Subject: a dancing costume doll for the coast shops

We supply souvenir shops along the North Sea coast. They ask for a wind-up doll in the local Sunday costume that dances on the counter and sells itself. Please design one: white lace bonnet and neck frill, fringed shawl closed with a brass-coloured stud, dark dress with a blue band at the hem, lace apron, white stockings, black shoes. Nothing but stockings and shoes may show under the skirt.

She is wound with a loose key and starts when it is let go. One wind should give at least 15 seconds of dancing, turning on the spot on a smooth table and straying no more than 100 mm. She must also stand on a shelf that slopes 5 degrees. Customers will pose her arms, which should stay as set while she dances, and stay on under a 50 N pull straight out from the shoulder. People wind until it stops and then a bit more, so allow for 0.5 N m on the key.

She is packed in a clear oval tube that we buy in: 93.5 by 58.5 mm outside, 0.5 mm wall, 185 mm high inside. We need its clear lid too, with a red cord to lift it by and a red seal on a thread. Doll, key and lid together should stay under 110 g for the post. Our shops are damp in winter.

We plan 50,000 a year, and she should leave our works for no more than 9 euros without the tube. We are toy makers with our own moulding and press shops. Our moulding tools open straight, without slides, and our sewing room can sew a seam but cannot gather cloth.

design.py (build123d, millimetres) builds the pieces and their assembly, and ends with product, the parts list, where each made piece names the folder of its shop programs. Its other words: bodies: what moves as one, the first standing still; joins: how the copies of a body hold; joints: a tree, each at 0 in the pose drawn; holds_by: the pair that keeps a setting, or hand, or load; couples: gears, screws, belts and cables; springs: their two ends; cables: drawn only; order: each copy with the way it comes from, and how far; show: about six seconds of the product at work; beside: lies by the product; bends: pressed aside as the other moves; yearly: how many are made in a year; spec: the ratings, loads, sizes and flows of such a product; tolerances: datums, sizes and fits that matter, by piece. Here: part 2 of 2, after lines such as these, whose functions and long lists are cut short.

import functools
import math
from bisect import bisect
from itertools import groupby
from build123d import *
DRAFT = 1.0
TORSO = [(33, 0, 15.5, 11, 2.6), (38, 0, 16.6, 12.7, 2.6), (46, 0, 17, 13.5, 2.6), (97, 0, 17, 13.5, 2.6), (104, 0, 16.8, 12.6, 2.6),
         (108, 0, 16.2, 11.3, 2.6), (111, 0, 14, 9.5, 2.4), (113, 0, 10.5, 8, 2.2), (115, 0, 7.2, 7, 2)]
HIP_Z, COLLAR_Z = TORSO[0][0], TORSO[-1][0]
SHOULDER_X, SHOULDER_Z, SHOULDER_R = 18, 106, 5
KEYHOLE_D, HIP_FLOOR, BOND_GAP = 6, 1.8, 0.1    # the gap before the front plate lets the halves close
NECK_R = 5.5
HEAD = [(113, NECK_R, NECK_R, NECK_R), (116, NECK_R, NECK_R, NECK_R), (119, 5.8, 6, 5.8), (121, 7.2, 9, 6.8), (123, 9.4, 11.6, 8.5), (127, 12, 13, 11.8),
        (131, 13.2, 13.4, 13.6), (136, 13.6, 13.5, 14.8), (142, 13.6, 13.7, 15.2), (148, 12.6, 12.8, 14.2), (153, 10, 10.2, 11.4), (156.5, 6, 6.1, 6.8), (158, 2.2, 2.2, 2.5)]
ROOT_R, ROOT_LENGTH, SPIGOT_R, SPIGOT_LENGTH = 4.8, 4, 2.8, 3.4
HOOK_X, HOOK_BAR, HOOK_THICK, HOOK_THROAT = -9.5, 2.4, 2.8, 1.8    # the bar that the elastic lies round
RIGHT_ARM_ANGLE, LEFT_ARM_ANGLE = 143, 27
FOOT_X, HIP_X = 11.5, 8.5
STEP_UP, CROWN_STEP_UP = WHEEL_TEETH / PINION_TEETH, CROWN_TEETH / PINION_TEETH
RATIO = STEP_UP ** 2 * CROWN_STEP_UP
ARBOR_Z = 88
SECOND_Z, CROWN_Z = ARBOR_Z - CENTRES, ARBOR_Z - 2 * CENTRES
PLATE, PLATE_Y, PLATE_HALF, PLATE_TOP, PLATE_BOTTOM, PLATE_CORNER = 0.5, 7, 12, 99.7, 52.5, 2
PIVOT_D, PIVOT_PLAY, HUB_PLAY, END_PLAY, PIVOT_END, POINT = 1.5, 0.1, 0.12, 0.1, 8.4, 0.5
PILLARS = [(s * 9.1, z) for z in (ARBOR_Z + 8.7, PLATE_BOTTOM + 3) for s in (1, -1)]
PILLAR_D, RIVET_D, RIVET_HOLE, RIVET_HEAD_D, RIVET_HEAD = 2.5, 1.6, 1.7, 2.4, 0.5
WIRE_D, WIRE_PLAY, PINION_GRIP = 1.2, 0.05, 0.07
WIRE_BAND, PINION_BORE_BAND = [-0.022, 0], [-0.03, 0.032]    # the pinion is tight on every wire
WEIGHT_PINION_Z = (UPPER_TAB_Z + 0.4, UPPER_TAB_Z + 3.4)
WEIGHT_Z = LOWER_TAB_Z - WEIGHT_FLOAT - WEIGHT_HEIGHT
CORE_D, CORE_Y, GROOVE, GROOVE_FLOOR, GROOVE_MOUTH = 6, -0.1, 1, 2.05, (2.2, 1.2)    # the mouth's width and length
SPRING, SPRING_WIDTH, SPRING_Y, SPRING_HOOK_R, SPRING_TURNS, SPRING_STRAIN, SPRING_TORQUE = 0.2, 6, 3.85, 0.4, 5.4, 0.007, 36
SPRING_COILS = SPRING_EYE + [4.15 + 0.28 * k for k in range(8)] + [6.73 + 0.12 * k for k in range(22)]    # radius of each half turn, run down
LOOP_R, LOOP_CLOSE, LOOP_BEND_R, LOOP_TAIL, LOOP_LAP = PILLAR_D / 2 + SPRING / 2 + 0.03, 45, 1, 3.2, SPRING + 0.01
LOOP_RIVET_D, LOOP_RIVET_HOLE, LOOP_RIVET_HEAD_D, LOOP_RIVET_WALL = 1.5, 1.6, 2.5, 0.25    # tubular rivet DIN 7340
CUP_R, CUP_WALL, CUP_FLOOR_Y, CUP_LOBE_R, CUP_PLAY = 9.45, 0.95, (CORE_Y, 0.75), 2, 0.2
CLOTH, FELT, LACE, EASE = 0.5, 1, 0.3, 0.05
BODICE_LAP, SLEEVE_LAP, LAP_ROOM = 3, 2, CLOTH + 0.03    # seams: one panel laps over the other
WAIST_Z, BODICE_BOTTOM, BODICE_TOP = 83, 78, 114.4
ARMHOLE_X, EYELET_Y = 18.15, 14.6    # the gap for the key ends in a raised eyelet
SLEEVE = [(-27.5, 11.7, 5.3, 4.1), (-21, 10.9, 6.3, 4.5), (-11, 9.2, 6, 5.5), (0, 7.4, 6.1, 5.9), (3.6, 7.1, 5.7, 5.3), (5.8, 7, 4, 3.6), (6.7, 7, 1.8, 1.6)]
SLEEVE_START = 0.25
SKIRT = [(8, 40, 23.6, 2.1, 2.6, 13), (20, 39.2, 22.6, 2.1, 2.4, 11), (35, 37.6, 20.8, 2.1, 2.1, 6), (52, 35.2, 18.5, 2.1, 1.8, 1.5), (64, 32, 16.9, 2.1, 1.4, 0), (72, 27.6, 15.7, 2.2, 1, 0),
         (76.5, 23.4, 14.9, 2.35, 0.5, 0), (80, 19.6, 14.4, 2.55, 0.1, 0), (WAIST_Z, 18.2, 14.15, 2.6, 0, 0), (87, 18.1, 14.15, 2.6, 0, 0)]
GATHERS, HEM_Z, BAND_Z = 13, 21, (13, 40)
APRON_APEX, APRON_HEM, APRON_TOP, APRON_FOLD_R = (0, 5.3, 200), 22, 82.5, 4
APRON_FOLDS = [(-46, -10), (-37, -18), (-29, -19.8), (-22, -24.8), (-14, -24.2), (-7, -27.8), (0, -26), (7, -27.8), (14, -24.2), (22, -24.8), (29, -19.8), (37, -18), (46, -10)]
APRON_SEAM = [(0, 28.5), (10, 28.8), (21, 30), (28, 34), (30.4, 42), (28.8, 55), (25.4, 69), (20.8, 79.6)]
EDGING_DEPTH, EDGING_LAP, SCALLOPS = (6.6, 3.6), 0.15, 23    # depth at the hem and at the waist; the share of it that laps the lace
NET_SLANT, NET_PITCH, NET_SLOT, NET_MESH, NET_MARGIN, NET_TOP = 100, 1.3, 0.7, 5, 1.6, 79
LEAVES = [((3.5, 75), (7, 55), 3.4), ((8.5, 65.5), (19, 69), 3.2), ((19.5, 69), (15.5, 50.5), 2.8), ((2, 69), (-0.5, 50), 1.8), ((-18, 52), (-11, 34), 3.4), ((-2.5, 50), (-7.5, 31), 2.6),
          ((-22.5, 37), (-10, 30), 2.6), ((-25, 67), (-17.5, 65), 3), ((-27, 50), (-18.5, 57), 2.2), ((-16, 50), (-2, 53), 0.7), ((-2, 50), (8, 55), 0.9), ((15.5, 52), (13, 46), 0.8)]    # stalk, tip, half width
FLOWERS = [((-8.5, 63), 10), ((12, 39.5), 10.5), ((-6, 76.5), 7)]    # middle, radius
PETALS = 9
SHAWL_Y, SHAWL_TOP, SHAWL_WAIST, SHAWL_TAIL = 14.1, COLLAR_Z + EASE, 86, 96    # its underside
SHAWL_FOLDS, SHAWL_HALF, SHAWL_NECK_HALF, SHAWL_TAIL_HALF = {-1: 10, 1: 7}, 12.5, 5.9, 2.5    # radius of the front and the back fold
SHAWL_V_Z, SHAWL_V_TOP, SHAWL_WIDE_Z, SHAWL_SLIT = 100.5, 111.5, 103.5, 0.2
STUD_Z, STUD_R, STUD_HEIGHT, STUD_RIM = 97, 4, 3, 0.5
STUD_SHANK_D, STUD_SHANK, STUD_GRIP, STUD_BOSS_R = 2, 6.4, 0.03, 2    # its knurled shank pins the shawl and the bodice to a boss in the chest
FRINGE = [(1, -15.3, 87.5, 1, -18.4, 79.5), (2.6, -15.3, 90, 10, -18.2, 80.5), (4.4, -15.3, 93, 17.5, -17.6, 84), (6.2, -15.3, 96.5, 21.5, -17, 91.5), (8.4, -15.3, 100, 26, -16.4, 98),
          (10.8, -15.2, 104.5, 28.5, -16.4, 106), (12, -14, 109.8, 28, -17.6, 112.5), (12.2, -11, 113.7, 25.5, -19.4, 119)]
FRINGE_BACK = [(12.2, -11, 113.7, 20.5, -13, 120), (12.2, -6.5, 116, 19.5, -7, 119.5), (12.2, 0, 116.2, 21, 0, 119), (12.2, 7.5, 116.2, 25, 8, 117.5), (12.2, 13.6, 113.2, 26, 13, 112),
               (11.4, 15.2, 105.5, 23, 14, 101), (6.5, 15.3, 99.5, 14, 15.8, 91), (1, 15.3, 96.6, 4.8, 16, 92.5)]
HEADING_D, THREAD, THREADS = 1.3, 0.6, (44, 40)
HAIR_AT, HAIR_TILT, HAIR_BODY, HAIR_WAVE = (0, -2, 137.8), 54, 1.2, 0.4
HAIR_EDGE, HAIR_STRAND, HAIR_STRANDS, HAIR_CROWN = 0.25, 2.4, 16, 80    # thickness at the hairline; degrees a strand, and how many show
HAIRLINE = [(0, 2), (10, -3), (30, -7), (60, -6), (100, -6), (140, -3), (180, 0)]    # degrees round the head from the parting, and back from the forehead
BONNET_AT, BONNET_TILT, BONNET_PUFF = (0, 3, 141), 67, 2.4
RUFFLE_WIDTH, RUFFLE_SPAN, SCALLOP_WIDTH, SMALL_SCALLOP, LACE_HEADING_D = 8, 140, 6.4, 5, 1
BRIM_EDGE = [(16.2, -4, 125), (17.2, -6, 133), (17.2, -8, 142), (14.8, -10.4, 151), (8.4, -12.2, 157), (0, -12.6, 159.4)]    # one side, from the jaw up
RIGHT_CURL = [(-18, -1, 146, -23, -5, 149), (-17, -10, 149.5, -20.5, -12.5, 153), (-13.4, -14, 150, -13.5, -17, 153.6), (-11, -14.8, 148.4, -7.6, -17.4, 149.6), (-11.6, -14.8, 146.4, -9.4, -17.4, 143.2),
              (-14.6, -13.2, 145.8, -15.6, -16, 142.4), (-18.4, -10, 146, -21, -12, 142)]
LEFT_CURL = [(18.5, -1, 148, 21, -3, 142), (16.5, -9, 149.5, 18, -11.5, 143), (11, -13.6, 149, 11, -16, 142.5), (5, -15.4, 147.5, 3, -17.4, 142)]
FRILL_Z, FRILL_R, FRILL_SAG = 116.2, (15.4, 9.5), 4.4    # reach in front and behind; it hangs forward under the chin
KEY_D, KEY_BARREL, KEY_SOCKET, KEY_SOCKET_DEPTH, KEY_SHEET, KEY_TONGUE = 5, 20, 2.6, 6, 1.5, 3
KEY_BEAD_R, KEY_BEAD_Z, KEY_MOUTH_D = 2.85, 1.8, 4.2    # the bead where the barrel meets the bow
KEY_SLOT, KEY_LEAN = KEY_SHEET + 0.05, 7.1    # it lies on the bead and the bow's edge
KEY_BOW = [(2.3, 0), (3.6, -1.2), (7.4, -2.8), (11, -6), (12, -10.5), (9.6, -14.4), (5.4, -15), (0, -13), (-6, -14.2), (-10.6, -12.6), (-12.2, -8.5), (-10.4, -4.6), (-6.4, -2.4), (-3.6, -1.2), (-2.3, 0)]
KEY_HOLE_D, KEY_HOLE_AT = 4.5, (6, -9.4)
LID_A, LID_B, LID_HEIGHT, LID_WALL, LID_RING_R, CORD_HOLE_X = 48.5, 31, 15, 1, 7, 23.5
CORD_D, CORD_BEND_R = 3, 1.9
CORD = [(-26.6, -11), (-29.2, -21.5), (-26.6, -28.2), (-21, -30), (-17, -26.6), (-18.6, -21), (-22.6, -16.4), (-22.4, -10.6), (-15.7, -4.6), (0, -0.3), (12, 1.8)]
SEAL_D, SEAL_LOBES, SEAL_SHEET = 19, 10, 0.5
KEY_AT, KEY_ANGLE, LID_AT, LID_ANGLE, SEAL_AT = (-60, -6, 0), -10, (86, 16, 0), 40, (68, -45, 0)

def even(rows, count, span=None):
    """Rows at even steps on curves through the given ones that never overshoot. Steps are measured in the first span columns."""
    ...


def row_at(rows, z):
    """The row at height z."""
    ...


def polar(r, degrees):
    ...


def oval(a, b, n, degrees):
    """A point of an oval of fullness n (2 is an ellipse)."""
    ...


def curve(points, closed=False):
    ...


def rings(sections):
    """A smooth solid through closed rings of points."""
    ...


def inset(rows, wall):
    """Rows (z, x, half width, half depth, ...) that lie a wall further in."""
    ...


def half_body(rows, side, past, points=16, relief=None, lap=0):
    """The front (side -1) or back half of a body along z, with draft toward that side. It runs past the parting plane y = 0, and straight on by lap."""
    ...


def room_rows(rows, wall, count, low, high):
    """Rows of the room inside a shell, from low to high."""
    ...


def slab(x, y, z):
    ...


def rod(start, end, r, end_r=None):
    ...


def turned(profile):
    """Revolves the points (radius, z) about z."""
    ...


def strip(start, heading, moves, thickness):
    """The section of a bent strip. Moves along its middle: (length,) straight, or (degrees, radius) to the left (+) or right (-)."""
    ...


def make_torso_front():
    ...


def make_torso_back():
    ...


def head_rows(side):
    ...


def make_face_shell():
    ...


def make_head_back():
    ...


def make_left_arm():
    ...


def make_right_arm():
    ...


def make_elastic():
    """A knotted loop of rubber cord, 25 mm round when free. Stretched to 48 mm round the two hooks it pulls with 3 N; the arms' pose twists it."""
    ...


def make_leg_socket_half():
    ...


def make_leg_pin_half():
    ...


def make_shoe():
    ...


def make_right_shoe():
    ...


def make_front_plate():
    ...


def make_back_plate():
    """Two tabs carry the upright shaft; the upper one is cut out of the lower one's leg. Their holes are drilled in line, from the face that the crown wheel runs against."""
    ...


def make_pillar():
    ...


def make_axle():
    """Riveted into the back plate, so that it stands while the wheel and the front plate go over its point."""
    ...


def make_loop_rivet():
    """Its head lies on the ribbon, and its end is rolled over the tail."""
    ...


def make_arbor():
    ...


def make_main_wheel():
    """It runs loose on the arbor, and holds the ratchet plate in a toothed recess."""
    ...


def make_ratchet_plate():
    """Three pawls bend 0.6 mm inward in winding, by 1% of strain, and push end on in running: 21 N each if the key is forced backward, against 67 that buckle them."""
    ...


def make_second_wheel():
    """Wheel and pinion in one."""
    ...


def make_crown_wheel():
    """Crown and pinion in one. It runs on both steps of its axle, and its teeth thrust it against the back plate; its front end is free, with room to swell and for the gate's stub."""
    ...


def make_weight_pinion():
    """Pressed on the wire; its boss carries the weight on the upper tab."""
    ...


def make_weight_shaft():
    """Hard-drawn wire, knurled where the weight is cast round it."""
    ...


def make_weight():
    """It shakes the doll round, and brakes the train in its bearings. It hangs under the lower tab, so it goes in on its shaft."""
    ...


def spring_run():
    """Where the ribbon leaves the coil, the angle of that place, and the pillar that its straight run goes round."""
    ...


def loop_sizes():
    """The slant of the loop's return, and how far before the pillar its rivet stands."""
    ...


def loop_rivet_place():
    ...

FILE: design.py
def spring_path():
    """Start and moves of the mainspring: a hook in the arbor's groove, the coil, and a loop round a pillar whose tail lies back on the ribbon."""
    wall, first = GROOVE / 2 - SPRING / 2 - 0.1, SPRING_COILS[0]
    start = (GROOVE_FLOOR + 0.1, wall)
    lead = math.degrees(math.asin((wall + SPRING_HOOK_R) / (first - SPRING_HOOK_R)))
    rise = math.sqrt((first - SPRING_HOOK_R) ** 2 - (wall + SPRING_HOOK_R) ** 2) - start[0]
    end, leave, pillar = spring_run()
    coil = [(180 - lead, first), *((180, r) for r in SPRING_COILS[1:-1]), ((leave - 180 * (len(SPRING_COILS) - 1)) % 360, SPRING_COILS[-1])]
    loop = [((pillar - end).dot(Vector(polar(1, leave + 90))),), (180, LOOP_R), (LOOP_CLOSE, LOOP_R), (loop_sizes()[0],), (-LOOP_CLOSE, LOOP_BEND_R), (LOOP_TAIL,)]
    return start, [(rise,), (90 + lead, SPRING_HOOK_R), *coil, *loop]


def make_mainspring():
    """The riveted loop is the stop in winding: 1 N m on the key puts 70 N on a rivet that shears at 270."""
    start, moves = spring_path()
    with BuildPart() as spring:
        extrude(strip(start, 0, moves, SPRING), amount=SPRING_WIDTH / 2, both=True)
        add(loop_rivet_place() * rod((0, 0, -0.1), (0, 0, SPRING + LOOP_LAP + 0.1), LOOP_RIVET_HOLE / 2), mode=Mode.SUBTRACT)
    return spring.part


def cup_outline(grow):
    """Round the coil, with a lobe round the loop."""
    _, leave, pillar = spring_run()
    with BuildSketch() as outline:
        Circle(CUP_R + grow)
        SlotCenterPoint(pillar - Vector(polar(2 * CUP_LOBE_R, leave + 90)), pillar, 2 * (CUP_LOBE_R + grow))
    return outline.sketch


def make_spring_cup():
    """With the back plate it shuts the coil in on all sides. It is threaded on the two upper pillars."""
    (under, floor), (x, z) = CUP_FLOOR_Y, PILLARS[0]
    with BuildPart() as cup:
        extrude(Pos(0, 0, under) * cup_outline(CUP_WALL), amount=PLATE_Y - under, taper=DRAFT * 0.6)
        with BuildSketch(Plane.XY.offset(under)):    # ear
            SlotCenterPoint((-x / 2, (z - ARBOR_Z) / 2), (-x, z - ARBOR_Z), 2 * CUP_LOBE_R + CUP_WALL)
        extrude(amount=floor - under)
        extrude(Pos(0, 0, floor) * cup_outline(0), amount=PLATE_Y, taper=-DRAFT * 0.6, mode=Mode.SUBTRACT)
        with BuildSketch(Plane.XY.offset(under)):
            Circle((CORE_D + CUP_PLAY) / 2)
            with Locations((x, z - ARBOR_Z), (-x, z - ARBOR_Z)):
                Circle((PILLAR_D + CUP_PLAY / 2) / 2)
        extrude(amount=floor - under, mode=Mode.SUBTRACT)
    return cup.part


# ---- Costume. A shaped cloth is its block grown by the cloth's thickness, less the block.
def bodice_block(side, grow):
    """The front is wider by a thickness, and laps over the back along the sides and shoulders."""
    eased = [(z + 0.25 * (z > SHOULDER_Z + 3), *sizes) for z, *sizes in TORSO] + [(COLLAR_Z + 3, 0, 6, 6, 2)]
    over = LAP_ROOM * (side < 0)
    rows, wide = (room_rows(eased, -EASE - grow - more, 26, BODICE_BOTTOM - 3, COLLAR_Z + 1.5) for more in (0, over))
    with BuildPart() as block:
        add(half_body([(z, x, row_at(wide, z)[2], b, n) for z, x, _, b, n in rows], side, 0.5, lap=BODICE_LAP * (side < 0)))
        add(rod((-22, 0, SHOULDER_Z), (22, 0, SHOULDER_Z), SHOULDER_R + EASE + grow + over))
        if side > 0:
            add(rod((0, 5, ARBOR_Z), (0, 20, ARBOR_Z), KEYHOLE_D / 2 + grow))
    return block.part


def bodice_half(side):
    with BuildPart() as bodice:
        add(bodice_block(side, CLOTH))
        add(slab((-ARMHOLE_X, ARMHOLE_X), (0, EYELET_Y) if side > 0 else (-EYELET_Y, BODICE_LAP), (BODICE_BOTTOM, BODICE_TOP)), mode=Mode.INTERSECT)
        add(bodice_block(side, 0), mode=Mode.SUBTRACT)
        if side < 0:
            add(rod((0, -10, STUD_Z), (0, -20, STUD_Z), STUD_SHANK_D / 2 + EASE), mode=Mode.SUBTRACT)
    return bodice.part


def make_bodice_front():
    return bodice_half(-1)


def make_bodice_back():
    return bodice_half(1)


def sleeve_block(side, grow):
    """A sleeve is two shallow panels; the one on side -1 laps over the other all along the seam."""
    cuff, over = SLEEVE[0], LAP_ROOM * (side < 0)
    rows = inset(even([(cuff[0] - 3, cuff[1] + 0.3, cuff[2] - 0.5, cuff[3]), *SLEEVE], 30), -grow - over)
    with BuildPart() as block:
        add(half_body([(z, x, a, b - over * min(b / cuff[3], 1), 2) for z, x, a, b in rows], side, 0.2, 10, lap=SLEEVE_LAP * (side < 0)))
        r = ROOT_R + EASE + grow
        add(Rot(0, 90, 0) * half_body([(x, 0, r + over, r, 2) for x in (-3, ROOT_LENGTH)], side, 0.1, 10, lap=SLEEVE_LAP * (side < 0)))    # armhole
    return block.part


def sleeve_panel(side):
    with BuildPart() as panel:
        add(sleeve_block(side, CLOTH))
        add(slab((SLEEVE_START, 30), (0, 10) if side > 0 else (-10, SLEEVE_LAP), (SLEEVE[0][0], 10)), mode=Mode.INTERSECT)
        add(sleeve_block(side, 0), mode=Mode.SUBTRACT)
    return panel.part


def make_sleeve():
    return sleeve_panel(-1)


def make_under_sleeve():
    return sleeve_panel(1)


def skirt_point(z, degrees):
    _, a, b, n, gather, pleat = row_at(SKIRT, z)
    x, y = oval(a, b, n, degrees)
    t = math.radians(degrees + 90)
    wave = gather * (1 - math.cos(GATHERS * t + 0.9 * math.sin(2 * t))) / 2
    inward = wave + pleat * math.exp(-((degrees + 90) / 10) ** 2)
    return Vector(x - inward * x / a * b / a, y - inward * y / b, z)


def skirt_block(grow, low, high, count):
    sections = []
    for z, *_ in even([row_at(SKIRT, low), *(r for r in SKIRT if low < r[0] < high), row_at(SKIRT, high)], count, 2):
        ring = []
        for k in range(120):
            t = 3 * k - 270
            normal = (skirt_point(z, t + 0.5) - skirt_point(z, t - 0.5)).cross(skirt_point(z + 0.5, t) - skirt_point(z - 0.5, t)).normalized()
            level = Vector(normal.X, normal.Y, 0)
            ring.append(skirt_point(z, t) + level * (grow / level.length ** 2))
        sections.append(ring)
    return rings(sections)


def make_skirt():
    with BuildPart() as skirt:
        add(skirt_block(FELT, HEM_Z, WAIST_Z, 44))
        add(skirt_block(0, HEM_Z - 1, WAIST_Z + 1, 44), mode=Mode.SUBTRACT)
    return skirt.part


def make_hem_band():
    low, high = BAND_Z
    with BuildPart() as band:
        add(skirt_block(-EASE, low, high, 10))
        add(skirt_block(-EASE - FELT, low - 1, high + 1, 10), mode=Mode.SUBTRACT)
    return band.part


def apron_creases():
    """The direction of each fold from the apex down, and the outward normal of each panel between them."""
    ways = [(Vector(x, y, APRON_HEM) - Vector(APRON_APEX)).normalized() for x, y in APRON_FOLDS]
    return ways, [a.cross(b).normalized() for a, b in zip(ways, ways[1:])]


def apron_drape():
    ways, normals = apron_creases()
    mitres = [(a + b) / (1 + a.dot(b)) for a, b in zip(normals[:1] + normals, normals + normals[-1:])]

    def corner(k, side, z):
        start = Vector(APRON_APEX) + mitres[k] * (side * LACE / 2)
        return start + ways[k] * ((z - start.Z) / ways[k].Z)

    around = [(k, 1) for k in range(len(ways))] + [(k, -1) for k in reversed(range(len(ways)))]
    low, high = ([corner(k, side, z) for k, side in around] for z in (APRON_HEM - 3, APRON_TOP + 3))
    walls = [Face(Wire.make_polygon([low[i - 1], low[i], high[i], high[i - 1]])) for i in range(len(around))]
    with BuildPart() as drape:
        add(Solid(Shell([*walls, Face(Wire.make_polygon(low)), Face(Wire.make_polygon(high))])))
        bulges = lambda k: 1 if normals[k - 1].dot(ways[k + 1]) < 0 else -1
        for outside in (True, False):
            middles = [(p + q) / 2 for p, q, (k, side) in zip(low, high, around) if 0 < k < len(normals) and (side == bulges(k)) == outside]
            fillet([drape.edges().sort_by(lambda e: (e.center() - m).length)[0] for m in middles], APRON_FOLD_R + LACE * outside)
    return drape.part


def apron_seam():
    return even([(-x, z) for x, z in APRON_SEAM[:0:-1]] + APRON_SEAM, SCALLOPS * 12 + 1)


def draped(outline, holes):
    """Lace that hangs in the apron's folds. Its outline and openings are lists of (x, z), as seen from the front."""
    wire = lambda points: Wire.make_polygon([(x, 0, z) for x, z in points])
    with BuildPart() as lace:
        add(apron_drape())
        extrude(Face(wire(outline), [wire(hole) for hole in holes]), amount=40, dir=(0, -1, 0), mode=Mode.INTERSECT)
    return lace.part


def make_apron_edging():
    seam, holes = apron_seam(), []

    def edging(k, depth):
        k = min(max(k, 0), len(seam) - 1.001)
        a, b = Vector(seam[int(k)]), Vector(seam[int(k) + 1])
        along = (Vector(seam[min(int(k) + 3, len(seam) - 1)]) - Vector(seam[max(int(k) - 2, 0)])).normalized()
        full = EDGING_DEPTH[0] + (EDGING_DEPTH[1] - EDGING_DEPTH[0]) * abs(2 * k / len(seam) - 1) ** 1.5
        p = a + (b - a) * (k % 1) + Vector(along.Y, -along.X) * (full * depth)
        return p.X, p.Y

    scallops = [edging(k, 0.58 + 0.42 * math.sin(math.pi * (k % 12) / 12)) for k in range(0, len(seam), 2)]
    lap = [edging(k, -EDGING_LAP) for k in range(0, len(seam), 4)]
    for k in range(0, len(seam) - 1, 12):    # a ladder along the seam, a fan in each scallop
        holes += [[edging(k + i + u, v) for u, v in ((0.7, 0.02), (3.3, 0.02), (3.3, 0.22), (0.7, 0.22))] for i in (0, 4, 8)]
        holes += [[edging(k + 6 + s * u, v) for u, v in ((1.7, 0.36), (5, 0.36), (4.4, 0.6), (3.2, 0.74))] for s in (1, -1)]
        holes.append([edging(k + 6 + u, v) for u, v in ((0, 0.36), (1.9, 0.8), (0, 0.88), (-1.9, 0.8))])
    return draped(scallops + lap[::-1], holes)


def make_apron_lace():
    holes = []

    def slot(a, b, width):
        side = Vector(a.Y - b.Y, b.X - a.X).normalized() * (width / 2)
        return [(p.X, p.Y) for p in (a - side, b - side, b + side, a + side)]

    def in_leaf(p, stalk, tip, half):
        way, to = Vector(tip) - Vector(stalk), p - Vector(stalk)
        t = to.dot(way) / way.length ** 2
        return 0 < t < 1 and abs(to.cross(way).Z) / way.length < 0.3 + half * math.sin(math.pi * t)

    def in_flower(p, middle, radius):
        to = p - Vector(middle)
        return to.length < radius * (0.85 + 0.15 * math.cos(PETALS * math.atan2(to.Y, to.X)))

    def is_net(p):
        framed = p.Y < NET_TOP and abs(p.X) < row_at([(z, x) for x, z in APRON_SEAM], p.Y - NET_MARGIN)[1] - NET_MARGIN - 0.5 and p.Y > APRON_SEAM[0][1] + NET_MARGIN
        return framed and not any(in_leaf(p, *leaf) for leaf in LEAVES) and not any(in_flower(p, *flower) for flower in FLOWERS)

    along, across = Vector(polar(1, NET_SLANT)), Vector(polar(1, NET_SLANT - 90))
    for i in range(-20, 30):
        thread = [across * (i * NET_PITCH) + along * (v / 4) for v in range(80, 350)]
        for net, run in groupby(thread, is_net):
            run = list(run)
            if net and len(run) > 6:
                count = math.ceil(len(run) / 4 / NET_MESH)
                ends = [run[0] + (run[-1] - run[0]) * (j / count) for j in range(count + 1)]
                holes += [slot(a + along * 0.25, b - along * 0.25, NET_SLOT) for a, b in zip(ends, ends[1:])]
    for stalk, tip, half in (leaf for leaf in LEAVES if leaf[2] > 2):
        way = Vector(tip) - Vector(stalk)
        count, side = round(way.length / 1.8), Vector(-way.Y, way.X).normalized()
        for j in range(2, count - 1):
            middle, reach = Vector(stalk) + way * (j / count), 0.5 * half * math.sin(math.pi * j / count)
            holes.append(slot(middle - side * reach, middle + side * reach, 0.4))
    for middle, radius in FLOWERS:
        for j in range(PETALS):
            for start, end, turn in ((0.18, 0.36, 0.5), (0.42, 0.6, 0.5), (0.5, 0.72, 0))[:3 if radius > 8 else 1]:
                holes.append(slot(*(Vector(middle) + Vector(polar(radius * f, 360 * (j + turn) / PETALS)) for f in (start, end)), 0.45))
    return draped([*apron_seam()[::4], (APRON_SEAM[-1][0] - 2, APRON_TOP), (2 - APRON_SEAM[-1][0], APRON_TOP)], holes)


def make_shawl():
    ends = ((-1, SHAWL_WAIST), (1, SHAWL_TAIL))
    with BuildPart() as shawl:
        with BuildSketch(Plane.YZ):
            with BuildLine():
                for side, end in ends:
                    FilletPolyline((0, SHAWL_TOP), (side * SHAWL_Y, SHAWL_TOP), (side * SHAWL_Y, end), radius=SHAWL_FOLDS[side])
                offset(amount=CLOTH, side=Side.RIGHT)
            make_face()
        extrude(amount=SHAWL_HALF, both=True)
        for side, end in ends:    # it tapers to the waist in front, and to a point behind
            with BuildSketch(Plane.XZ):
                for s in (1, -1):
                    Polygon(*[(s * SHAWL_TAIL_HALF, end), (s * 20, end), (s * 20, SHAWL_WIDE_Z), (s * SHAWL_HALF, SHAWL_WIDE_Z)][::s], align=None)
            extrude(amount=-side * 20, mode=Mode.SUBTRACT)
        with BuildSketch(Plane.XZ):    # the V in front of the neck
            Polygon((0, SHAWL_V_Z), (SHAWL_NECK_HALF, SHAWL_V_TOP), (SHAWL_NECK_HALF, COLLAR_Z + 3), (-SHAWL_NECK_HALF, COLLAR_Z + 3), (-SHAWL_NECK_HALF, SHAWL_V_TOP), align=None)
            with Locations((0, STUD_Z)):    # the two ends meet under the stud
                Rectangle(SHAWL_SLIT, 2 * (STUD_Z - SHAWL_WAIST + 1))
                Circle(STUD_SHANK_D / 2 + EASE)
        extrude(amount=20, mode=Mode.SUBTRACT)
        with BuildSketch(Plane.XY.offset(COLLAR_Z - 1)):
            Circle(SHAWL_NECK_HALF)
        extrude(amount=3, mode=Mode.SUBTRACT)
    return shawl.part


def make_stud():
    with BuildPart() as stud:
        with BuildSketch(Plane.XZ):
            with BuildLine():
                rise, r = STUD_HEIGHT - STUD_RIM, STUD_SHANK_D / 2
                RadiusArc((STUD_R, STUD_RIM), (0, STUD_HEIGHT), -(STUD_R ** 2 + rise ** 2) / (2 * rise))
                Polyline((0, STUD_HEIGHT), (0, -STUD_SHANK), (r - POINT, -STUD_SHANK), (r, POINT - STUD_SHANK), (r, 0), (STUD_R, 0), (STUD_R, STUD_RIM))
            make_face()
        revolve(axis=Axis.Z)
    return stud.part


def tuft(side, up, stations):
    """A flat-sided strand through stations (point, half width, half height)."""
    sections = [[p + side * (w * u) + up * (h * v) for u, v in ((1, 1), (-1, 1), (-1, -1), (1, -1))] for p, w, h in stations]
    walls = [[a[i - 1], a[i], b[i], b[i - 1]] for a, b in zip(sections, sections[1:]) for i in range(4)]
    return Solid(Shell([Face(Wire.make_polygon(corners)) for corners in (sections[0], *walls, sections[-1])]))


def heading(line, d):
    """The braided tape that a trim hangs from."""
    links = []
    for k, (a, b) in enumerate(zip(line, line[1:])):
        plane = Plane(origin=a, z_dir=b - a)
        side = plane.x_dir.rotate(Axis((0, 0, 0), b - a), 35 * k)
        links.append(tuft(side, plane.z_dir.cross(side), [(p, d * 0.4, d * 0.4) for p in (a - (b - a) * 0.12, b + (b - a) * 0.12)]))
    return links


def fringe_threads(rows, count):
    """Tufts of thread that fan out from the heading, each a little longer, shorter or higher than its neighbour."""
    rows, tufts = [(Vector(r[:3]), Vector(r[3:])) for r in even(rows, count)], []
    for k, (root, tip) in enumerate(rows):
        (root_a, tip_a), (root_b, tip_b) = rows[max(k - 1, 0)], rows[min(k + 1, count - 1)]
        way, spread = (tip - root).normalized(), 2 if 0 < k < count - 1 else 1
        up = way.cross(tip_b - tip_a + root_b - root_a).normalized()
        end = root + (tip - root) * (1 + 0.06 * math.sin(2.4 * k) + 0.03 * math.sin(0.7 * k)) + up * (0.4 * math.sin(1.9 * k))
        up = up.rotate(Axis((0, 0, 0), way), 24 * math.sin(2.7 * k))
        side = up.cross(way)
        wide = max(abs((tip_b - tip_a).dot(side)) / spread * 0.52, 0.4)
        tufts.append(tuft(side, up, [(root, 0.28, THREAD / 2), (root + (end - root) * 0.85, wide, THREAD / 2), (end, 0.35 * wide, THREAD / 3)]))
    return tufts


def make_fringe():
    line = [Vector(r[:3]) for r in even(FRINGE + FRINGE_BACK[1:], 24, 3)]
    with BuildPart() as half:
        add(heading(line, HEADING_D))
        add(fringe_threads(FRINGE, THREADS[0]) + fringe_threads(FRINGE_BACK, THREADS[1])[1:])
    with BuildPart() as fringe:
        add(half.part)
        mirror(about=Plane.YZ)
        add(heading([line[-1], line[-1] - (2 * line[-1].X, 0, 0)], HEADING_D))
    return fringe.part


def skull_reach(origin, way):
    """How far the head's surface lies from a point inside it."""
    near, far = 2, 26
    for _ in range(14):
        p = origin + way * ((near + far) / 2)
        _, _, a, b, n = row_at(head_rows(1 if p.Y > 0 else -1), p.Z)
        inside = HEAD[2][0] < p.Z < HEAD[-1][0] and abs(p.X / a) ** n + abs(p.Y / b) ** n < 1
        near, far = ((near + far) / 2, far) if inside else (near, (near + far) / 2)
    return far


def cap_point(at, tilt, lift, up, around):
    """A point over the skull, in the frame of a cap whose rim is z = 0. Around counts from the top of the head."""
    level, z = polar(1, up)
    way = Vector(*polar(level, around - 90), z)
    return way * (skull_reach(Vector(at), way.rotate(Axis.X, -tilt)) + lift(up, around))


def cap_block(at, tilt, lift, grow, levels, points):
    grown = lambda up, around: lift(up, around) + grow
    sections = [[cap_point(at, tilt, grown, 84 * i / levels, 360 * k / points - 180) for k in range(points)] for i in range(levels + 1)]
    last = sections[-1]
    crown, normal = sum(last, Vector()) / points, sum((a.cross(b) for a, b in zip(last, last[1:] + last[:1])), Vector()).normalized()
    sections[-1] = [p - normal * (p - crown).dot(normal) for p in last]
    return rings([[p - (0, 0, 18 / levels + 0.5) for p in sections[0]], *sections])


def hair_lift(back, around, ridge):
    """How high the hair stands, so many degrees back from the hairline: thin at its edge and in the parting, full at the sides."""
    body = HAIR_BODY * math.cos(math.radians(back)) * math.exp(-(around / 130) ** 8)
    parted = 1 - 0.6 * math.exp(-(around / 7) ** 2) * (back < HAIR_CROWN / 2)
    return EASE + HAIR_EDGE + (FELT - HAIR_EDGE + body) * parted * math.sin(math.pi / 2 * min(back / 16, 1)) + HAIR_WAVE * (ridge - 1) * min(back / 16, 0.6)


def make_hair():
    """Mohair, stitched along a middle parting and combed down both sides in strands that meet at the nape."""
    def strand(back, lift):
        edges = []
        for s in (1, -1):
            turns = [180 * (k / 24) ** 1.4 for k in range(25)]
            ups = [back + row_at(HAIRLINE, t)[1] * (1 - back / HAIR_CROWN) for t in turns]
            edges.append(curve([cap_point(HAIR_AT, HAIR_TILT, lift, up, s * t) for up, t in zip(ups, turns)]))
        return edges

    shown = HAIR_STRAND * HAIR_STRANDS
    levels = [(HAIR_STRAND * k / 2, k % 2) for k in range(2 * HAIR_STRANDS)] + [(shown + (HAIR_CROWN - shown) * k / 6, 1) for k in range(7)]
    lines = [strand(back, lambda up, around: hair_lift(back, around, ridge)) for back, ridge in levels]
    lines += [strand(HAIR_CROWN * k / 12, lambda up, around: EASE) for k in range(12, -1, -1)]
    with BuildPart() as hair:
        add(Solid(Shell([Face.make_surface_from_curves(p, q) for a, b in zip(lines, lines[1:] + lines[:1]) for p, q in zip(a, b)])).fix())
    return hair.part


def bonnet_lift(up, around):
    """It lies on the hair down the back, and stands off in gathers at the sides."""
    level = math.cos(math.radians(up))
    over_hair = (HAIR_BODY + HAIR_WAVE + 0.3) * level ** 0.8 * math.exp(-(around / 152) ** 12)
    return FELT + EASE + over_hair + level * math.sin(math.radians(around)) ** 2 * (BONNET_PUFF + 0.5 * level * math.cos(math.radians(18 * around)))


def bonnet_block(grow):
    return cap_block(BONNET_AT, BONNET_TILT, bonnet_lift, grow, 12, 90)


def make_bonnet():
    with BuildPart() as bonnet:
        add(bonnet_block(CLOTH))
        split(bisect_by=Plane.XY)
        add(bonnet_block(0), mode=Mode.SUBTRACT)
    return bonnet.part

@functools.cache
def scallop(length, width):
    """One cupped scallop of lace, along y from its foot, with a fan of eyelets."""
    r, cup = width / 2, width * 0.8
    middle = length - r
    with BuildPart() as lace:
        with BuildSketch(Plane.XZ):
            with Locations((0, -cup)):
                Circle(cup + LACE / 2)
                Circle(cup - LACE / 2, mode=Mode.SUBTRACT)
        extrude(amount=-length - 1)
        with BuildSketch(Plane.XY.offset(-cup)):
            with BuildLine():
                CenterArc((0, middle), r, 0, 180)
                Polyline((-r, middle), (-r / 2, 0), (r / 2, 0), (r, middle))
            make_face()
            with Locations((0, middle)), PolarLocations(0.68 * r, 4, 24, 132, endpoint=True):
                RegularPolygon(0.2 * r, 5, mode=Mode.SUBTRACT)
            with Locations(*((s * 0.25 * r, middle - 1.7 * k) for k in range(int((middle - 1.4) / 1.7) + 1) for s in (1, -1))):
                RegularPolygon(0.17 * r, 4, mode=Mode.SUBTRACT)
        extrude(amount=cup + 1, mode=Mode.INTERSECT)
    return lace.part


def lace_trim(rows, count, swing, roll, width=SCALLOP_WIDTH):
    """Gathered lace: scallops that lap each other along a heading. Rows: a point of the heading, one of the free edge."""
    rows = [(Vector(r[:3]), Vector(r[3:])) for r in even(rows, 2 * count + 1)]
    parts = heading([root for root, _ in rows[::2]], LACE_HEADING_D)
    for k in range(count):
        before, (root, edge), after = rows[2 * k:2 * k + 3]
        root = (before[0] + after[0]) / 2
        normal = (after[0] + after[1] - before[0] - before[1]).cross(edge - root).normalized()
        way = (edge - root + normal * (swing * (-1) ** k * (1 + 0.4 * math.sin(1.7 * k)))).normalized()
        across = way.cross(normal).normalized()
        place = Plane(origin=root, x_dir=across, z_dir=across.cross(way)).location * Rot(0, roll * (1 + 0.5 * math.sin(2.3 * k)), 0)
        parts.append(place * scallop(max(round((edge - root).length), 4), width))
    return parts


def bonnet_rim(around, out, forward):
    smooth = lambda up, t: bonnet_lift(0, 0) + BONNET_PUFF * math.sin(math.radians(t)) ** 2 + CLOTH / 2 + out
    return tuple((cap_point(BONNET_AT, BONNET_TILT, smooth, 0, around) - (0, 0, forward)).rotate(Axis.X, -BONNET_TILT) + BONNET_AT)


def make_ruffle():
    """One row stands out round the bonnet's rim, one falls forward over the hair, and the ends curl in over the temples."""
    edge = [(-x, y, z) for x, y, z in BRIM_EDGE] + BRIM_EDGE[-2::-1]
    outer = [(*bonnet_rim(t, 0.2, LACE_HEADING_D / 2), *bonnet_rim(t, RUFFLE_WIDTH * (1 - 0.25 * math.exp(-(t / 50) ** 2)), 2.2)) for t in range(-RUFFLE_SPAN, RUFFLE_SPAN + 1, 20)]
    with BuildPart() as ruffle:
        add(lace_trim(outer, 27, 1.3, 16))
        add(lace_trim([(*bonnet_rim(24 * (k - 5), 0.5, 1.1), *p) for k, p in enumerate(edge)], 17, 0.5, 12))
        add(lace_trim([(*bonnet_rim(-72, 0.3, 0.3), *RIGHT_CURL[0][3:]), *RIGHT_CURL[1:]], 10, 0.3, 12, SMALL_SCALLOP))
        add(lace_trim([(*bonnet_rim(66, 0.3, 0.3), *LEFT_CURL[0][3:]), *LEFT_CURL[1:]], 5, 0.5, 14))
    return ruffle.part


def make_frill():
    front, back = FRILL_R
    upper, lower = [], []
    for t in range(-176, 177, 22):
        ahead = max(math.cos(math.radians(t * 0.75)), 0) ** 2
        root = Vector(*polar(NECK_R + 0.6 + FRILL_SAG * ahead, t - 90), FRILL_Z + 1.6 * ahead)
        upper.append((*root, *polar(back + 2 * (abs(t) < 140) + (front - back - 2) * ahead, t - 90), FRILL_Z + 1.2 + 3 * ahead))
        if abs(t) < 50:
            lower.append((*root, *(root + Vector(*polar(3.4, t - 90), -2.6))))
    with BuildPart() as frill:
        add(lace_trim(upper, 19, 1, 25, SMALL_SCALLOP))
        add(lace_trim(lower, 4, 0.5, 18, SMALL_SCALLOP))
    return frill.part


# ---- Key, lid and seal
def key_profile():
    """(radius, z): the bead, the barrel, and the funnel that finds the arbor."""
    r, funnel = KEY_D / 2, KEY_BARREL - (KEY_MOUTH_D - KEY_SOCKET) / 2 - 0.1
    bead = [(KEY_BEAD_R - 0.7, 0), (KEY_BEAD_R - 0.2, KEY_BEAD_Z / 3), (KEY_BEAD_R, KEY_BEAD_Z), (KEY_BEAD_R - 0.1, KEY_BEAD_Z + 1), (r, 2 * KEY_BEAD_Z)]
    return [(0, 0), *bead, (r, KEY_BARREL - 0.2), (r - 0.2, KEY_BARREL), (KEY_MOUTH_D / 2, KEY_BARREL), (KEY_SOCKET / 2 - 0.1, funnel), (0, funnel)]


def make_key_barrel():
    with BuildPart() as barrel:
        add(turned(key_profile()))
        with BuildSketch(Plane.XY.offset(KEY_BARREL)):    # socket for the 2.5 mm square of the arbor
            Rectangle(KEY_SOCKET, KEY_SOCKET)
        extrude(amount=-KEY_SOCKET_DEPTH, mode=Mode.SUBTRACT)
        with BuildSketch():
            Rectangle(2 * KEY_D, KEY_SLOT)
        extrude(amount=KEY_TONGUE, mode=Mode.SUBTRACT)
    return barrel.part


def key_bow_outline():
    """The tongue's corners, then the two lobes."""
    return [(-KEY_D / 2 + 0.2, KEY_TONGUE), (KEY_D / 2 - 0.2, KEY_TONGUE), *even(KEY_BOW, 48)]


def make_key_bow():
    left, right, *lobes = key_bow_outline()
    with BuildPart() as bow:
        with BuildSketch():
            with BuildLine():
                Spline(*lobes)
                Polyline(lobes[-1], left, right, lobes[0])
            make_face()
            with Locations(KEY_HOLE_AT):
                Circle(KEY_HOLE_D / 2, mode=Mode.SUBTRACT)
        extrude(amount=KEY_SHEET / 2, both=True)
    return bow.part


def lid_body(wall, low=0):
    """The lid's outside, or what lies a wall further in."""
    lean = math.tan(math.radians(2))
    with BuildPart() as body:
        for z in (low, LID_HEIGHT - wall):
            with BuildSketch(Plane.XY.offset(z)):
                Ellipse(LID_A - wall - lean * z, LID_B - wall - lean * z)
        loft()
        fillet(body.edges().sort_by(Axis.Z)[-1], 1.6 - wall)
    return body.part


def make_lid():
    with BuildPart() as lid:
        add(lid_body(0))
        add(lid_body(LID_WALL, -1), mode=Mode.SUBTRACT)
        add(turned([(0, LID_HEIGHT - LID_WALL - 0.3), (LID_RING_R - 0.5, LID_HEIGHT - LID_WALL - 0.3), (LID_RING_R, LID_HEIGHT - LID_WALL + 0.1), (0, LID_HEIGHT - LID_WALL + 0.1)]))
        with Locations((CORD_HOLE_X, 0, LID_HEIGHT), (-CORD_HOLE_X, 0, LID_HEIGHT)):
            Cylinder(CORD_D / 2 + 0.3, 4, mode=Mode.SUBTRACT)
    return lid.part


def make_cord():
    """It lies on the lid, goes down through two holes, and ends in knots with frayed tails."""
    top, knot_z, knot_r = LID_HEIGHT + CORD_D / 2 + 0.05, LID_HEIGHT - LID_WALL - 2.1, 2.6
    ends = [(-CORD_HOLE_X, Vector(polar(1, 258))), (CORD_HOLE_X, Vector(polar(1, 165)))]
    with BuildPart() as cord:
        with BuildLine() as path:
            for x, way in ends:
                Line((x, 0, knot_z), (x, 0, top - CORD_BEND_R))
                TangentArc((x, 0, top - CORD_BEND_R), Vector(x, 0, top) + way * CORD_BEND_R, tangent=(0, 0, 1))
            start, end = (Vector(x, 0, top) + way * CORD_BEND_R for x, way in ends)
            Spline(start, *((x, y, top) for x, y in CORD), end, tangents=(ends[0][1], -ends[1][1]))
        with BuildSketch(Plane((-CORD_HOLE_X, 0, knot_z))):
            Circle(CORD_D / 2)
        sweep(path=path.wire())
        for x, aim in ((-CORD_HOLE_X, -10), (CORD_HOLE_X, 225)):
            knot = Vector(x, 0, knot_z)
            add(Pos(knot) * turned([(0, -2.2), (1.7, -2), (knot_r, -0.8), (knot_r, 0.8), (1.9, 2.05), (0, 2.05)]))
            for k in range(-4, 5):
                way = Vector(*polar(1, aim + 12 * k), -0.3 - 0.2 * (k % 2)).normalized()
                side = way.cross(Vector(0, 0, 1)).normalized()
                add(tuft(side, side.cross(way), [(knot + way * 2, 0.15, 0.15), (knot + way * (11 + 1.5 * math.sin(2.4 * k)), 0.8, 0.4)]))
    return cord.part


def seal_outline():
    """For each lobe, a valley and a crest."""
    return [polar(SEAL_D / 2 - 0.9 * (1 - k % 2), 180 * k / SEAL_LOBES) for k in range(2 * SEAL_LOBES)]


def make_seal():
    with BuildPart() as seal:
        with BuildSketch():
            with BuildLine():
                Spline(*seal_outline(), periodic=True)
            make_face()
        extrude(amount=SEAL_SHEET)
    return seal.part


# ---- Places
MOTOR = Plane(origin=(0, 0, 0), x_dir=(-1, 0, 0), z_dir=(0, 1, 0)).location
on_motor = lambda height, depth=0, turn=0, x=0: MOTOR * Pos(x, height, depth) * Rot(0, 0, turn)
SPRING_PLACE = on_motor(ARBOR_Z, SPRING_Y)
LEFT_SHOULDER = Pos(SHOULDER_X, 0, SHOULDER_Z) * Rot(-LEFT_ARM_ANGLE, 0, 0)
RIGHT_SHOULDER = Pos(-SHOULDER_X, 0, SHOULDER_Z) * Rot(-RIGHT_ARM_ANGLE, 0, 0)
LEFT_FOOT, RIGHT_FOOT, ABOUT_TURN = Pos(FOOT_X, 0, 0), Pos(-FOOT_X, 0, 0), Rot(0, 0, 180)
KEY = Pos(KEY_AT) * Rot(0, 0, KEY_ANGLE) * Pos(0, 0, Vector(KEY_BEAD_R, -KEY_BEAD_Z).dot(Vector(polar(1, KEY_LEAN)))) * Rot(KEY_LEAN, 0, 0)
LID = Pos(LID_AT) * Rot(0, 0, LID_ANGLE)
on_lid = lambda x, y, z: (LID * Pos(x, y, z)).position
SEAL_THREAD = [(on_lid(*CORD[2], LID_HEIGHT + CORD_D + 0.4), (-0.3, -1, 0)), (on_lid(-30, -30.4, LID_HEIGHT + CORD_D - 1), (-0.3, -1, -1.2)),
               (Vector(SEAL_AT) + (*polar(SEAL_D / 2 + 2.5, 50), 2), (-0.6, -0.8, -0.8)), (Vector(SEAL_AT) + (*polar(SEAL_D / 2 - 2, 50), 0.9), (-0.6, -0.8, 0))]

if __name__ == "__main__":
    leg_socket_half, leg_pin_half, sleeve, under_sleeve = make_leg_socket_half(), make_leg_pin_half(), make_sleeve(), make_under_sleeve()
    pillar, axle = make_pillar(), make_axle()
    assembly = Compound(children=[
        make_torso_back(),  # Torso back-1
        make_torso_front(),  # Torso front-1
        make_face_shell(),  # Face-1
        make_head_back(),  # Head back-1
        LEFT_SHOULDER * make_left_arm(),  # Left arm-1
        RIGHT_SHOULDER * make_right_arm(),  # Right arm-1
        Pos(0, 0, SHOULDER_Z) * make_elastic(),  # Arm elastic-1
        *[place * leg_socket_half for place in (LEFT_FOOT, RIGHT_FOOT * ABOUT_TURN)],  # Leg socket half
        *[place * leg_pin_half for place in (LEFT_FOOT, RIGHT_FOOT * ABOUT_TURN)],  # Leg pin half
        LEFT_FOOT * make_shoe(),  # Shoe-1
        RIGHT_FOOT * make_right_shoe(),  # Right shoe-1
        MOTOR * make_back_plate(),  # Back plate-1
        MOTOR * make_front_plate(),  # Front plate-1
        *[on_motor(z, x=x) * pillar for x, z in PILLARS],  # Pillar
        *[on_motor(z) * axle for z in (SECOND_Z, CROWN_Z)],  # Axle
        SPRING_PLACE * make_mainspring(),  # Mainspring-1
        SPRING_PLACE * loop_rivet_place() * make_loop_rivet(),  # Loop rivet-1
        on_motor(ARBOR_Z) * make_spring_cup(),  # Spring cup-1
        on_motor(ARBOR_Z) * make_arbor(),  # Arbor-1
        on_motor(ARBOR_Z) * make_main_wheel(),  # Main wheel-1
        on_motor(ARBOR_Z) * make_ratchet_plate(),  # Ratchet plate-1
        on_motor(SECOND_Z) * make_second_wheel(),  # Second wheel-1
        on_motor(CROWN_Z) * make_crown_wheel(),  # Crown wheel-1
        make_weight_pinion(),  # Weight pinion-1
        Pos(0, 0, WEIGHT_Z) * make_weight_shaft(),  # Weight shaft-1
        Pos(0, 0, WEIGHT_Z) * make_weight(),  # Weight-1
        make_bodice_front(),  # Bodice front-1
        make_bodice_back(),  # Bodice back-1
        *[place * sleeve for place in (LEFT_SHOULDER, RIGHT_SHOULDER * ABOUT_TURN)],  # Sleeve
        *[place * under_sleeve for place in (LEFT_SHOULDER, RIGHT_SHOULDER * ABOUT_TURN)],  # Under sleeve
        make_skirt(),  # Skirt-1
        make_hem_band(),  # Hem band-1
        make_apron_lace(),  # Apron lace-1
        Pos(0, -LACE, 0) * make_apron_edging(),  # Apron edging-1
        make_shawl(),  # Shawl-1
        make_fringe(),  # Fringe-1
        Pos(0, -SHAWL_Y - CLOTH, STUD_Z) * Rot(90, 0, 0) * make_stud(),  # Stud-1
        make_frill(),  # Neck frill-1
        Pos(HAIR_AT) * Rot(-HAIR_TILT, 0, 0) * make_hair(),  # Hair-1
        Pos(BONNET_AT) * Rot(-BONNET_TILT, 0, 0) * make_bonnet(),  # Bonnet-1
        make_ruffle(),  # Bonnet ruffle-1
        KEY * Rot(-90, 0, 0) * make_key_barrel(),  # Key barrel-1
        KEY * make_key_bow(),  # Key bow-1
        LID * make_lid(),  # Lid-1
        LID * make_cord(),  # Cord-1
        Pos(SEAL_AT) * make_seal(),  # Seal-1
    ])

FLESH, STEEL, BLACK_FELT, GEAR = "#e8936a plastic", "zinc steel", "#17121a felt", "#ece6d6 plastic"
MADE = {
    "Torso back": ("HIPS", FLESH), "Torso front": ("HIPS", FLESH), "Face": ("HIPS", FLESH), "Head back": ("HIPS", FLESH),
    "Left arm": ("HIPS", FLESH), "Right arm": ("HIPS", FLESH), "Leg socket half": ("HIPS", "#e9e2d2 plastic"), "Leg pin half": ("HIPS", "#e9e2d2 plastic"),
    "Shoe": ("zinc", "#0e0c10 paint"), "Right shoe": ("zinc", "#0e0c10 paint"),
    "Back plate": ("galvanised steel DX51D", STEEL), "Front plate": ("galvanised steel DX51D", STEEL), "Pillar": ("cold-heading steel C10C", STEEL), "Axle": ("cold-heading steel C10C", STEEL),
    "Mainspring": ("spring steel", "blackened steel"), "Spring cup": ("acetal (POM)", "white plastic"), "Arbor": ("free-cutting steel 11SMnPb30", STEEL),
    "Main wheel": ("PA6", GEAR), "Ratchet plate": ("acetal (POM)", "white plastic"), "Second wheel": ("acetal (POM)", "white plastic"), "Crown wheel": ("PA6", GEAR),
    "Weight pinion": ("acetal (POM)", "white plastic"), "Weight shaft": ("stainless steel 304", "stainless steel"), "Weight": ("zinc", "zinc"),
    "Bodice front": ("felt", BLACK_FELT), "Bodice back": ("felt", BLACK_FELT), "Sleeve": ("felt", BLACK_FELT), "Under sleeve": ("felt", BLACK_FELT),
    "Skirt": ("felt", "#10111a felt"), "Hem band": ("felt", "#1f4a78 felt"), "Shawl": ("fabric", "#e6dcb4 fabric"),
    "Stud": ("brass C260", "#8a6a3c brass"), "Bonnet": ("fabric", "#f2ece2 fabric"),
    "Key barrel": ("cold-heading steel C10C", "#77675a steel"), "Key bow": ("steel C45", "#77675a steel"), "Lid": ("PS", "clear"), "Seal": ("card", "#c8283c paint"),
}
TRAITS = {**{name: {"set": True} for name in ("Pillar", "Axle")}, **{name: {"flexible": True} for name in ("Mainspring", "Ratchet plate")}}
BOUGHT = {
    "Arm elastic": {"bought": "rubber cord 1.6 mm, knotted into a loop of 25 mm free length", "material": "rubber NR", "finish": "white rubber"},
    "Loop rivet": {"bought": "tubular rivet DIN 7340 A 1.5 x 0.25 x 1.5, steel", "material": "steel DC01", "finish": STEEL},
    "Hair": {"bought": "blond mohair weft for doll wigs, with a stitched parting, by the metre", "material": "fabric", "finish": "#cfa55c fabric"},
    "Fringe": {"bought": "rayon fringe trim 15 mm, by the metre", "material": "fabric", "finish": "#f6f1e6 fabric"},
    "Apron lace": {"bought": "floral raschel lace 55 mm, by the metre", "material": "fabric", "finish": "#eee6dc fabric"},
    "Apron edging": {"bought": "scalloped lace edging 7 mm, by the metre", "material": "fabric", "finish": "#f6f1e8 fabric"},
    "Neck frill": {"bought": "gathered lace edging 7 mm, by the metre", "material": "fabric", "finish": "#f6f1e8 fabric"},
    "Bonnet ruffle": {"bought": "gathered double lace edging 16 mm, by the metre", "material": "fabric", "finish": "#f6f1e8 fabric"},
    "Cord": {"bought": "twisted cord 3 mm, by the metre", "material": "fabric", "finish": "#c0202c fabric"},
}
FRONT, BACK, UP, DOWN = [0, -1, 0], [0, 1, 0], [0, 0, 1], [0, 0, -1]
PILLAR_COPIES, AXLE_COPIES = [f"Pillar-{k + 1}" for k in range(len(PILLARS))], ["Axle-1", "Axle-2"]
LEFT_ARM, RIGHT_ARM = ["Left arm-1", "Sleeve-1", "Under sleeve-1"], ["Right arm-1", "Sleeve-2", "Under sleeve-2"]
ON_THE_TABLE = ["Lid-1", "Cord-1", "Seal-1", "Key barrel-1", "Key bow-1"]
DOLL = [*(f"{name}-1" for name in ("Torso back", "Torso front", "Face", "Head back", "Shoe", "Right shoe", "Back plate", "Front plate", "Mainspring", "Loop rivet", "Spring cup", "Arm elastic",
                                   "Bodice front", "Bodice back", "Skirt", "Hem band", "Apron lace", "Apron edging", "Shawl", "Fringe", "Stud", "Neck frill", "Hair", "Bonnet", "Bonnet ruffle")),
        *(f"{name}-{k}" for name in ("Leg socket half", "Leg pin half") for k in (1, 2)), *PILLAR_COPIES, *AXLE_COPIES]
WEIGHT_RPM, TWIRL_RPM, DANCE_SECONDS = 2900, 45, 4    # over the first turns of a full wind, on a smooth table
put = lambda copies, way=None, travel=20: {"put": copies if isinstance(copies, list) else [copies], **({"from": way, "travel": travel} if way else {})}
group = lambda name, *steps: {"group": name, "steps": list(steps)}
laid = lambda copy, how: {"put": [copy], "in_place": how}    # trims and shawl are laid round, sleeves and bonnet are pulled on
# A spring is the only supply: there are no rails, drivers, sensors or cables but the seal's thread.
product = {
    "name": "Wind-up dancing costume doll",
    "yearly": 50000,
    "pieces": {**{name: {"folder": name.lower().replace(" ", "_"), "material": material, "finish": finish, **TRAITS.get(name, {})} for name, (material, finish) in MADE.items()}, **BOUGHT},
    "bodies": {
        "at rest": ON_THE_TABLE,
        "doll": DOLL,
        "left arm": LEFT_ARM,
        "right arm": RIGHT_ARM,
        "main wheel": ["Main wheel-1"],
        "arbor": ["Arbor-1", "Ratchet plate-1"],
        "second shaft": ["Second wheel-1"],
        "crown shaft": ["Crown wheel-1"],
        "weight shaft": ["Weight shaft-1", "Weight-1", "Weight pinion-1"],
    },
    "joins": [
        ["Torso front-1", "Torso back-1", "glue"], ["Face-1", "Head back-1", "glue"], ["Face-1", "Torso front-1", "glue"], ["Head back-1", "Torso back-1", "glue"],
        ["Leg socket half-1", "Leg pin half-1", "glue"], ["Leg socket half-2", "Leg pin half-2", "glue"], ["Leg pin half-1", "Torso back-1", "glue"], ["Leg socket half-2", "Torso back-1", "glue"],
        *[[copy, f"Leg {half} half-{k}", "glue"] for k, copy in ((1, "Shoe-1"), (2, "Right shoe-1")) for half in ("socket", "pin")],
        *[[pillar, plate, "stake"] for pillar in PILLAR_COPIES for plate in ("Back plate-1", "Front plate-1")],
        *[[copy, "Back plate-1", "stake"] for copy in AXLE_COPIES], ["Loop rivet-1", "Mainspring-1", "stake"],
        ["Back plate-1", "Torso back-1", "glue"], ["Front plate-1", "Torso front-1", "glue"],    # any play would swallow the shaking
        ["Ratchet plate-1", "Arbor-1", "press"], ["Weight pinion-1", "Weight shaft-1", "press"], ["Weight-1", "Weight shaft-1", "overmould"],
        # Cloth is sewn off the doll only; what is fixed on the doll is glued, or pinned by the stud
        *[[f"Sleeve-{k}", f"Under sleeve-{k}", "sew"] for k in (1, 2)], ["Under sleeve-1", "Left arm-1", "glue"], ["Under sleeve-2", "Right arm-1", "glue"],
        ["Bodice back-1", "Torso back-1", "glue"], ["Bodice front-1", "Torso front-1", "glue"], ["Bodice front-1", "Bodice back-1", "glue"],
        ["Skirt-1", "Bodice front-1", "glue"], ["Skirt-1", "Bodice back-1", "glue"], ["Hem band-1", "Skirt-1", "sew"], ["Apron lace-1", "Skirt-1", "sew"], ["Apron edging-1", "Apron lace-1", "sew"],
        ["Shawl-1", "Bodice back-1", "glue"], ["Fringe-1", "Shawl-1", "sew"], ["Neck frill-1", "Shawl-1", "sew"], ["Stud-1", "Torso front-1", "press"],
        ["Hair-1", "Head back-1", "glue"], ["Bonnet-1", "Hair-1", "glue"], ["Bonnet ruffle-1", "Bonnet-1", "sew"], ["Cord-1", "Lid-1", "tie"],
        ["Key bow-1", "Key barrel-1", "braze"],
    ],
    "joints": [
        # The doll stands free. The weight tips her from pip to pip and slides her feet round a small circle in step, so that she turns about a degree
        # for each 60 of the weight; the twirl has no bearing and no fixed ratio
        {"name": "twirl", "type": "hinge", "on": "at rest", "moves": "doll", "at": [0, 0, 0], "axis": UP},
        # The elastic presses each arm's root on the torso: 4 N mm of friction against 1.1 of weight, shaking and twist. As on any strung doll, the arms go right round
        {"name": "left shoulder", "type": "hinge", "on": "doll", "moves": "left arm", "at": [SHOULDER_X, 0, SHOULDER_Z], "axis": [-1, 0, 0], "holds_by": ["Left arm-1", "Torso back-1"]},
        {"name": "right shoulder", "type": "hinge", "on": "doll", "moves": "right arm", "at": [-SHOULDER_X, 0, SHOULDER_Z], "axis": [-1, 0, 0], "holds_by": ["Right arm-1", "Torso back-1"]},
        # Both turn one way only, and one wind at a time: until the spring has run down, or is wound solid
        {"name": "run", "type": "hinge", "on": "doll", "moves": "main wheel", "at": [0, 0, ARBOR_Z], "axis": BACK},
        {"name": "wind", "type": "hinge", "on": "main wheel", "moves": "arbor", "at": [0, 0, ARBOR_Z], "axis": FRONT},
        {"name": "second shaft", "type": "hinge", "on": "doll", "moves": "second shaft", "at": [0, 0, SECOND_Z], "axis": BACK},
        {"name": "crown shaft", "type": "hinge", "on": "doll", "moves": "crown shaft", "at": [0, 0, CROWN_Z], "axis": BACK},
        {"name": "weight shaft", "type": "hinge", "on": "doll", "moves": "weight shaft", "at": [0, 0, WEIGHT_Z], "axis": UP},
    ],
    "couples": [
        {"follows": "second shaft", "drive": "run", "ratio": -STEP_UP, "between": ["Second wheel-1", "Main wheel-1"]},
        {"follows": "crown shaft", "drive": "second shaft", "ratio": -STEP_UP, "between": ["Crown wheel-1", "Second wheel-1"]},
        {"follows": "weight shaft", "drive": "crown shaft", "ratio": CROWN_STEP_UP, "between": ["Weight pinion-1", "Crown wheel-1"]},
    ],
    "springs": [
        {"copy": "Mainspring-1", "from": ["doll", [-PILLARS[0][0], SPRING_Y, PILLARS[0][1]]], "to": ["arbor", [-GROOVE_FLOOR - 0.3, SPRING_Y, ARBOR_Z]]},
        {"copy": "Arm elastic-1", "from": ["left arm", [SHOULDER_X + HOOK_X, 0, SHOULDER_Z]], "to": ["right arm", [-HOOK_X - SHOULDER_X, 0, SHOULDER_Z]]},
    ],
    "bends": [["Ratchet plate-1", "Main wheel-1"],
              *[[cloth, limb] for cloth in ("Fringe-1", "Bonnet ruffle-1", "Skirt-1", "Apron lace-1", "Apron edging-1") for limb in LEFT_ARM + RIGHT_ARM]],
    "cables": [{"d": 1, "finish": "#e2cf9e fabric", "through": [["at rest", list(point), list(way)] for point, way in SEAL_THREAD]}],
    "beside": ON_THE_TABLE,
    "order": [
        group("spring", put("Mainspring-1"), put("Loop rivet-1", list(-Plane(SPRING_PLACE * loop_rivet_place()).z_dir), 5)),
        # The arbor goes into the open cup, in view, and is turned until the hook drops into its groove
        group("winder", put("Spring cup-1"), put("@spring", BACK), put("Arbor-1", BACK, 25), put("Main wheel-1", FRONT), put("Ratchet plate-1", FRONT)),
        group("rotor", put("Weight shaft-1"), put("Weight-1", UP)),
        # Pillars and axles are riveted into the back plate first. The wire is pressed into its pinion, with about 100 N, until it meets the finger that holds the pinion.
        # Both tabs, the axles and the arbor's pivots get a drop of clock oil before the front plate goes on
        group("motor", put("Back plate-1"), put(PILLAR_COPIES + AXLE_COPIES, FRONT), put("@winder", FRONT, 25), put("Crown wheel-1", FRONT), put("Second wheel-1", FRONT),
              put("Weight pinion-1", FRONT), put("@rotor", DOWN), put("Front plate-1", FRONT)),
        group("left leg", put("Leg pin half-1"), put("Leg socket half-1", FRONT)),
        group("right leg", put("Leg pin half-2"), put("Leg socket half-2", BACK)),
        group("head", put("Head back-1"), put("Face-1", FRONT), laid("Hair-1", "wound")),
        group("bonnet", put("Bonnet-1"), laid("Bonnet ruffle-1", "wound")),
        group("left sleeve", put("Under sleeve-1"), put("Sleeve-1", list(-Plane(LEFT_SHOULDER).y_dir))),
        group("right sleeve", put("Under sleeve-2"), put("Sleeve-2", list(Plane(RIGHT_SHOULDER).y_dir))),
        group("left arm", put("Left arm-1"), laid("@left sleeve", "threaded")),
        group("right arm", put("Right arm-1"), laid("@right sleeve", "threaded")),
        group("key", put("Key bow-1"), put("Key barrel-1", list(Plane(KEY).y_dir))),
        group("apron", put("Apron lace-1"), put("Apron edging-1", FRONT)),
        group("skirt", put("Skirt-1"), put("Hem band-1", DOWN), put("@apron", FRONT, 40)),
        group("shawl", put("Shawl-1"), laid("Fringe-1", "wound"), laid("Neck frill-1", "wound")),
        put("Torso back-1"), put("@motor", FRONT, 30), put("@left leg", FRONT), put("@right leg", FRONT), put("@left arm", FRONT, 40), put("@right arm", FRONT, 40),
        laid("Arm elastic-1", "threaded"), put("@head", FRONT, 40), put("Torso front-1", FRONT, 60), put("Bodice back-1", BACK), put("Bodice front-1", FRONT, 60),
        put("@skirt", DOWN, 90), put(["Shoe-1", "Right shoe-1"], DOWN), laid("@shawl", "wound"), put("Stud-1", FRONT), laid("@bonnet", "tied"),
        put("Lid-1", UP), laid("Cord-1", "threaded"), put("Seal-1", UP), put("@key", UP),
    ],
    "show": [
        {"move": {"left shoulder": 100, "right shoulder": -100}, "seconds": 1},
        {"move": {"left shoulder": 0, "right shoulder": 0, "wind": round(360 * SPRING_TURNS)}, "seconds": 1.5},
        {"move": {"run": 6 * WEIGHT_RPM / RATIO * DANCE_SECONDS, "twirl": 6 * TWIRL_RPM * DANCE_SECONDS}, "seconds": DANCE_SECONDS, "steady": True},
    ],
    "tolerances": {
        "Weight pinion": {"features": [{"at": [0, 0, sum(WEIGHT_PINION_Z) / 2], "size": PINION_BORE_BAND}]},
        "Weight shaft": {"features": [{"at": [WIRE_D / 2, 0, sum(WEIGHT_PINION_Z) / 2 - WEIGHT_Z], "size": WIRE_BAND}]},
    },
    "spec": {
        "size": [None, None, 170], "grams": 83,    # estimated: the doll 70 g, key, lid and seal 13 g
        # The spring half run down, against what the weight takes, in its bearings and at the pips, to twirl the doll on a rough table
        "work": [{"drive": "run", "by": "spring", "out": "weight shaft", "travel": 360 * RATIO, "newtons": 0.17, "rated": SPRING_TORQUE}],
    },
}
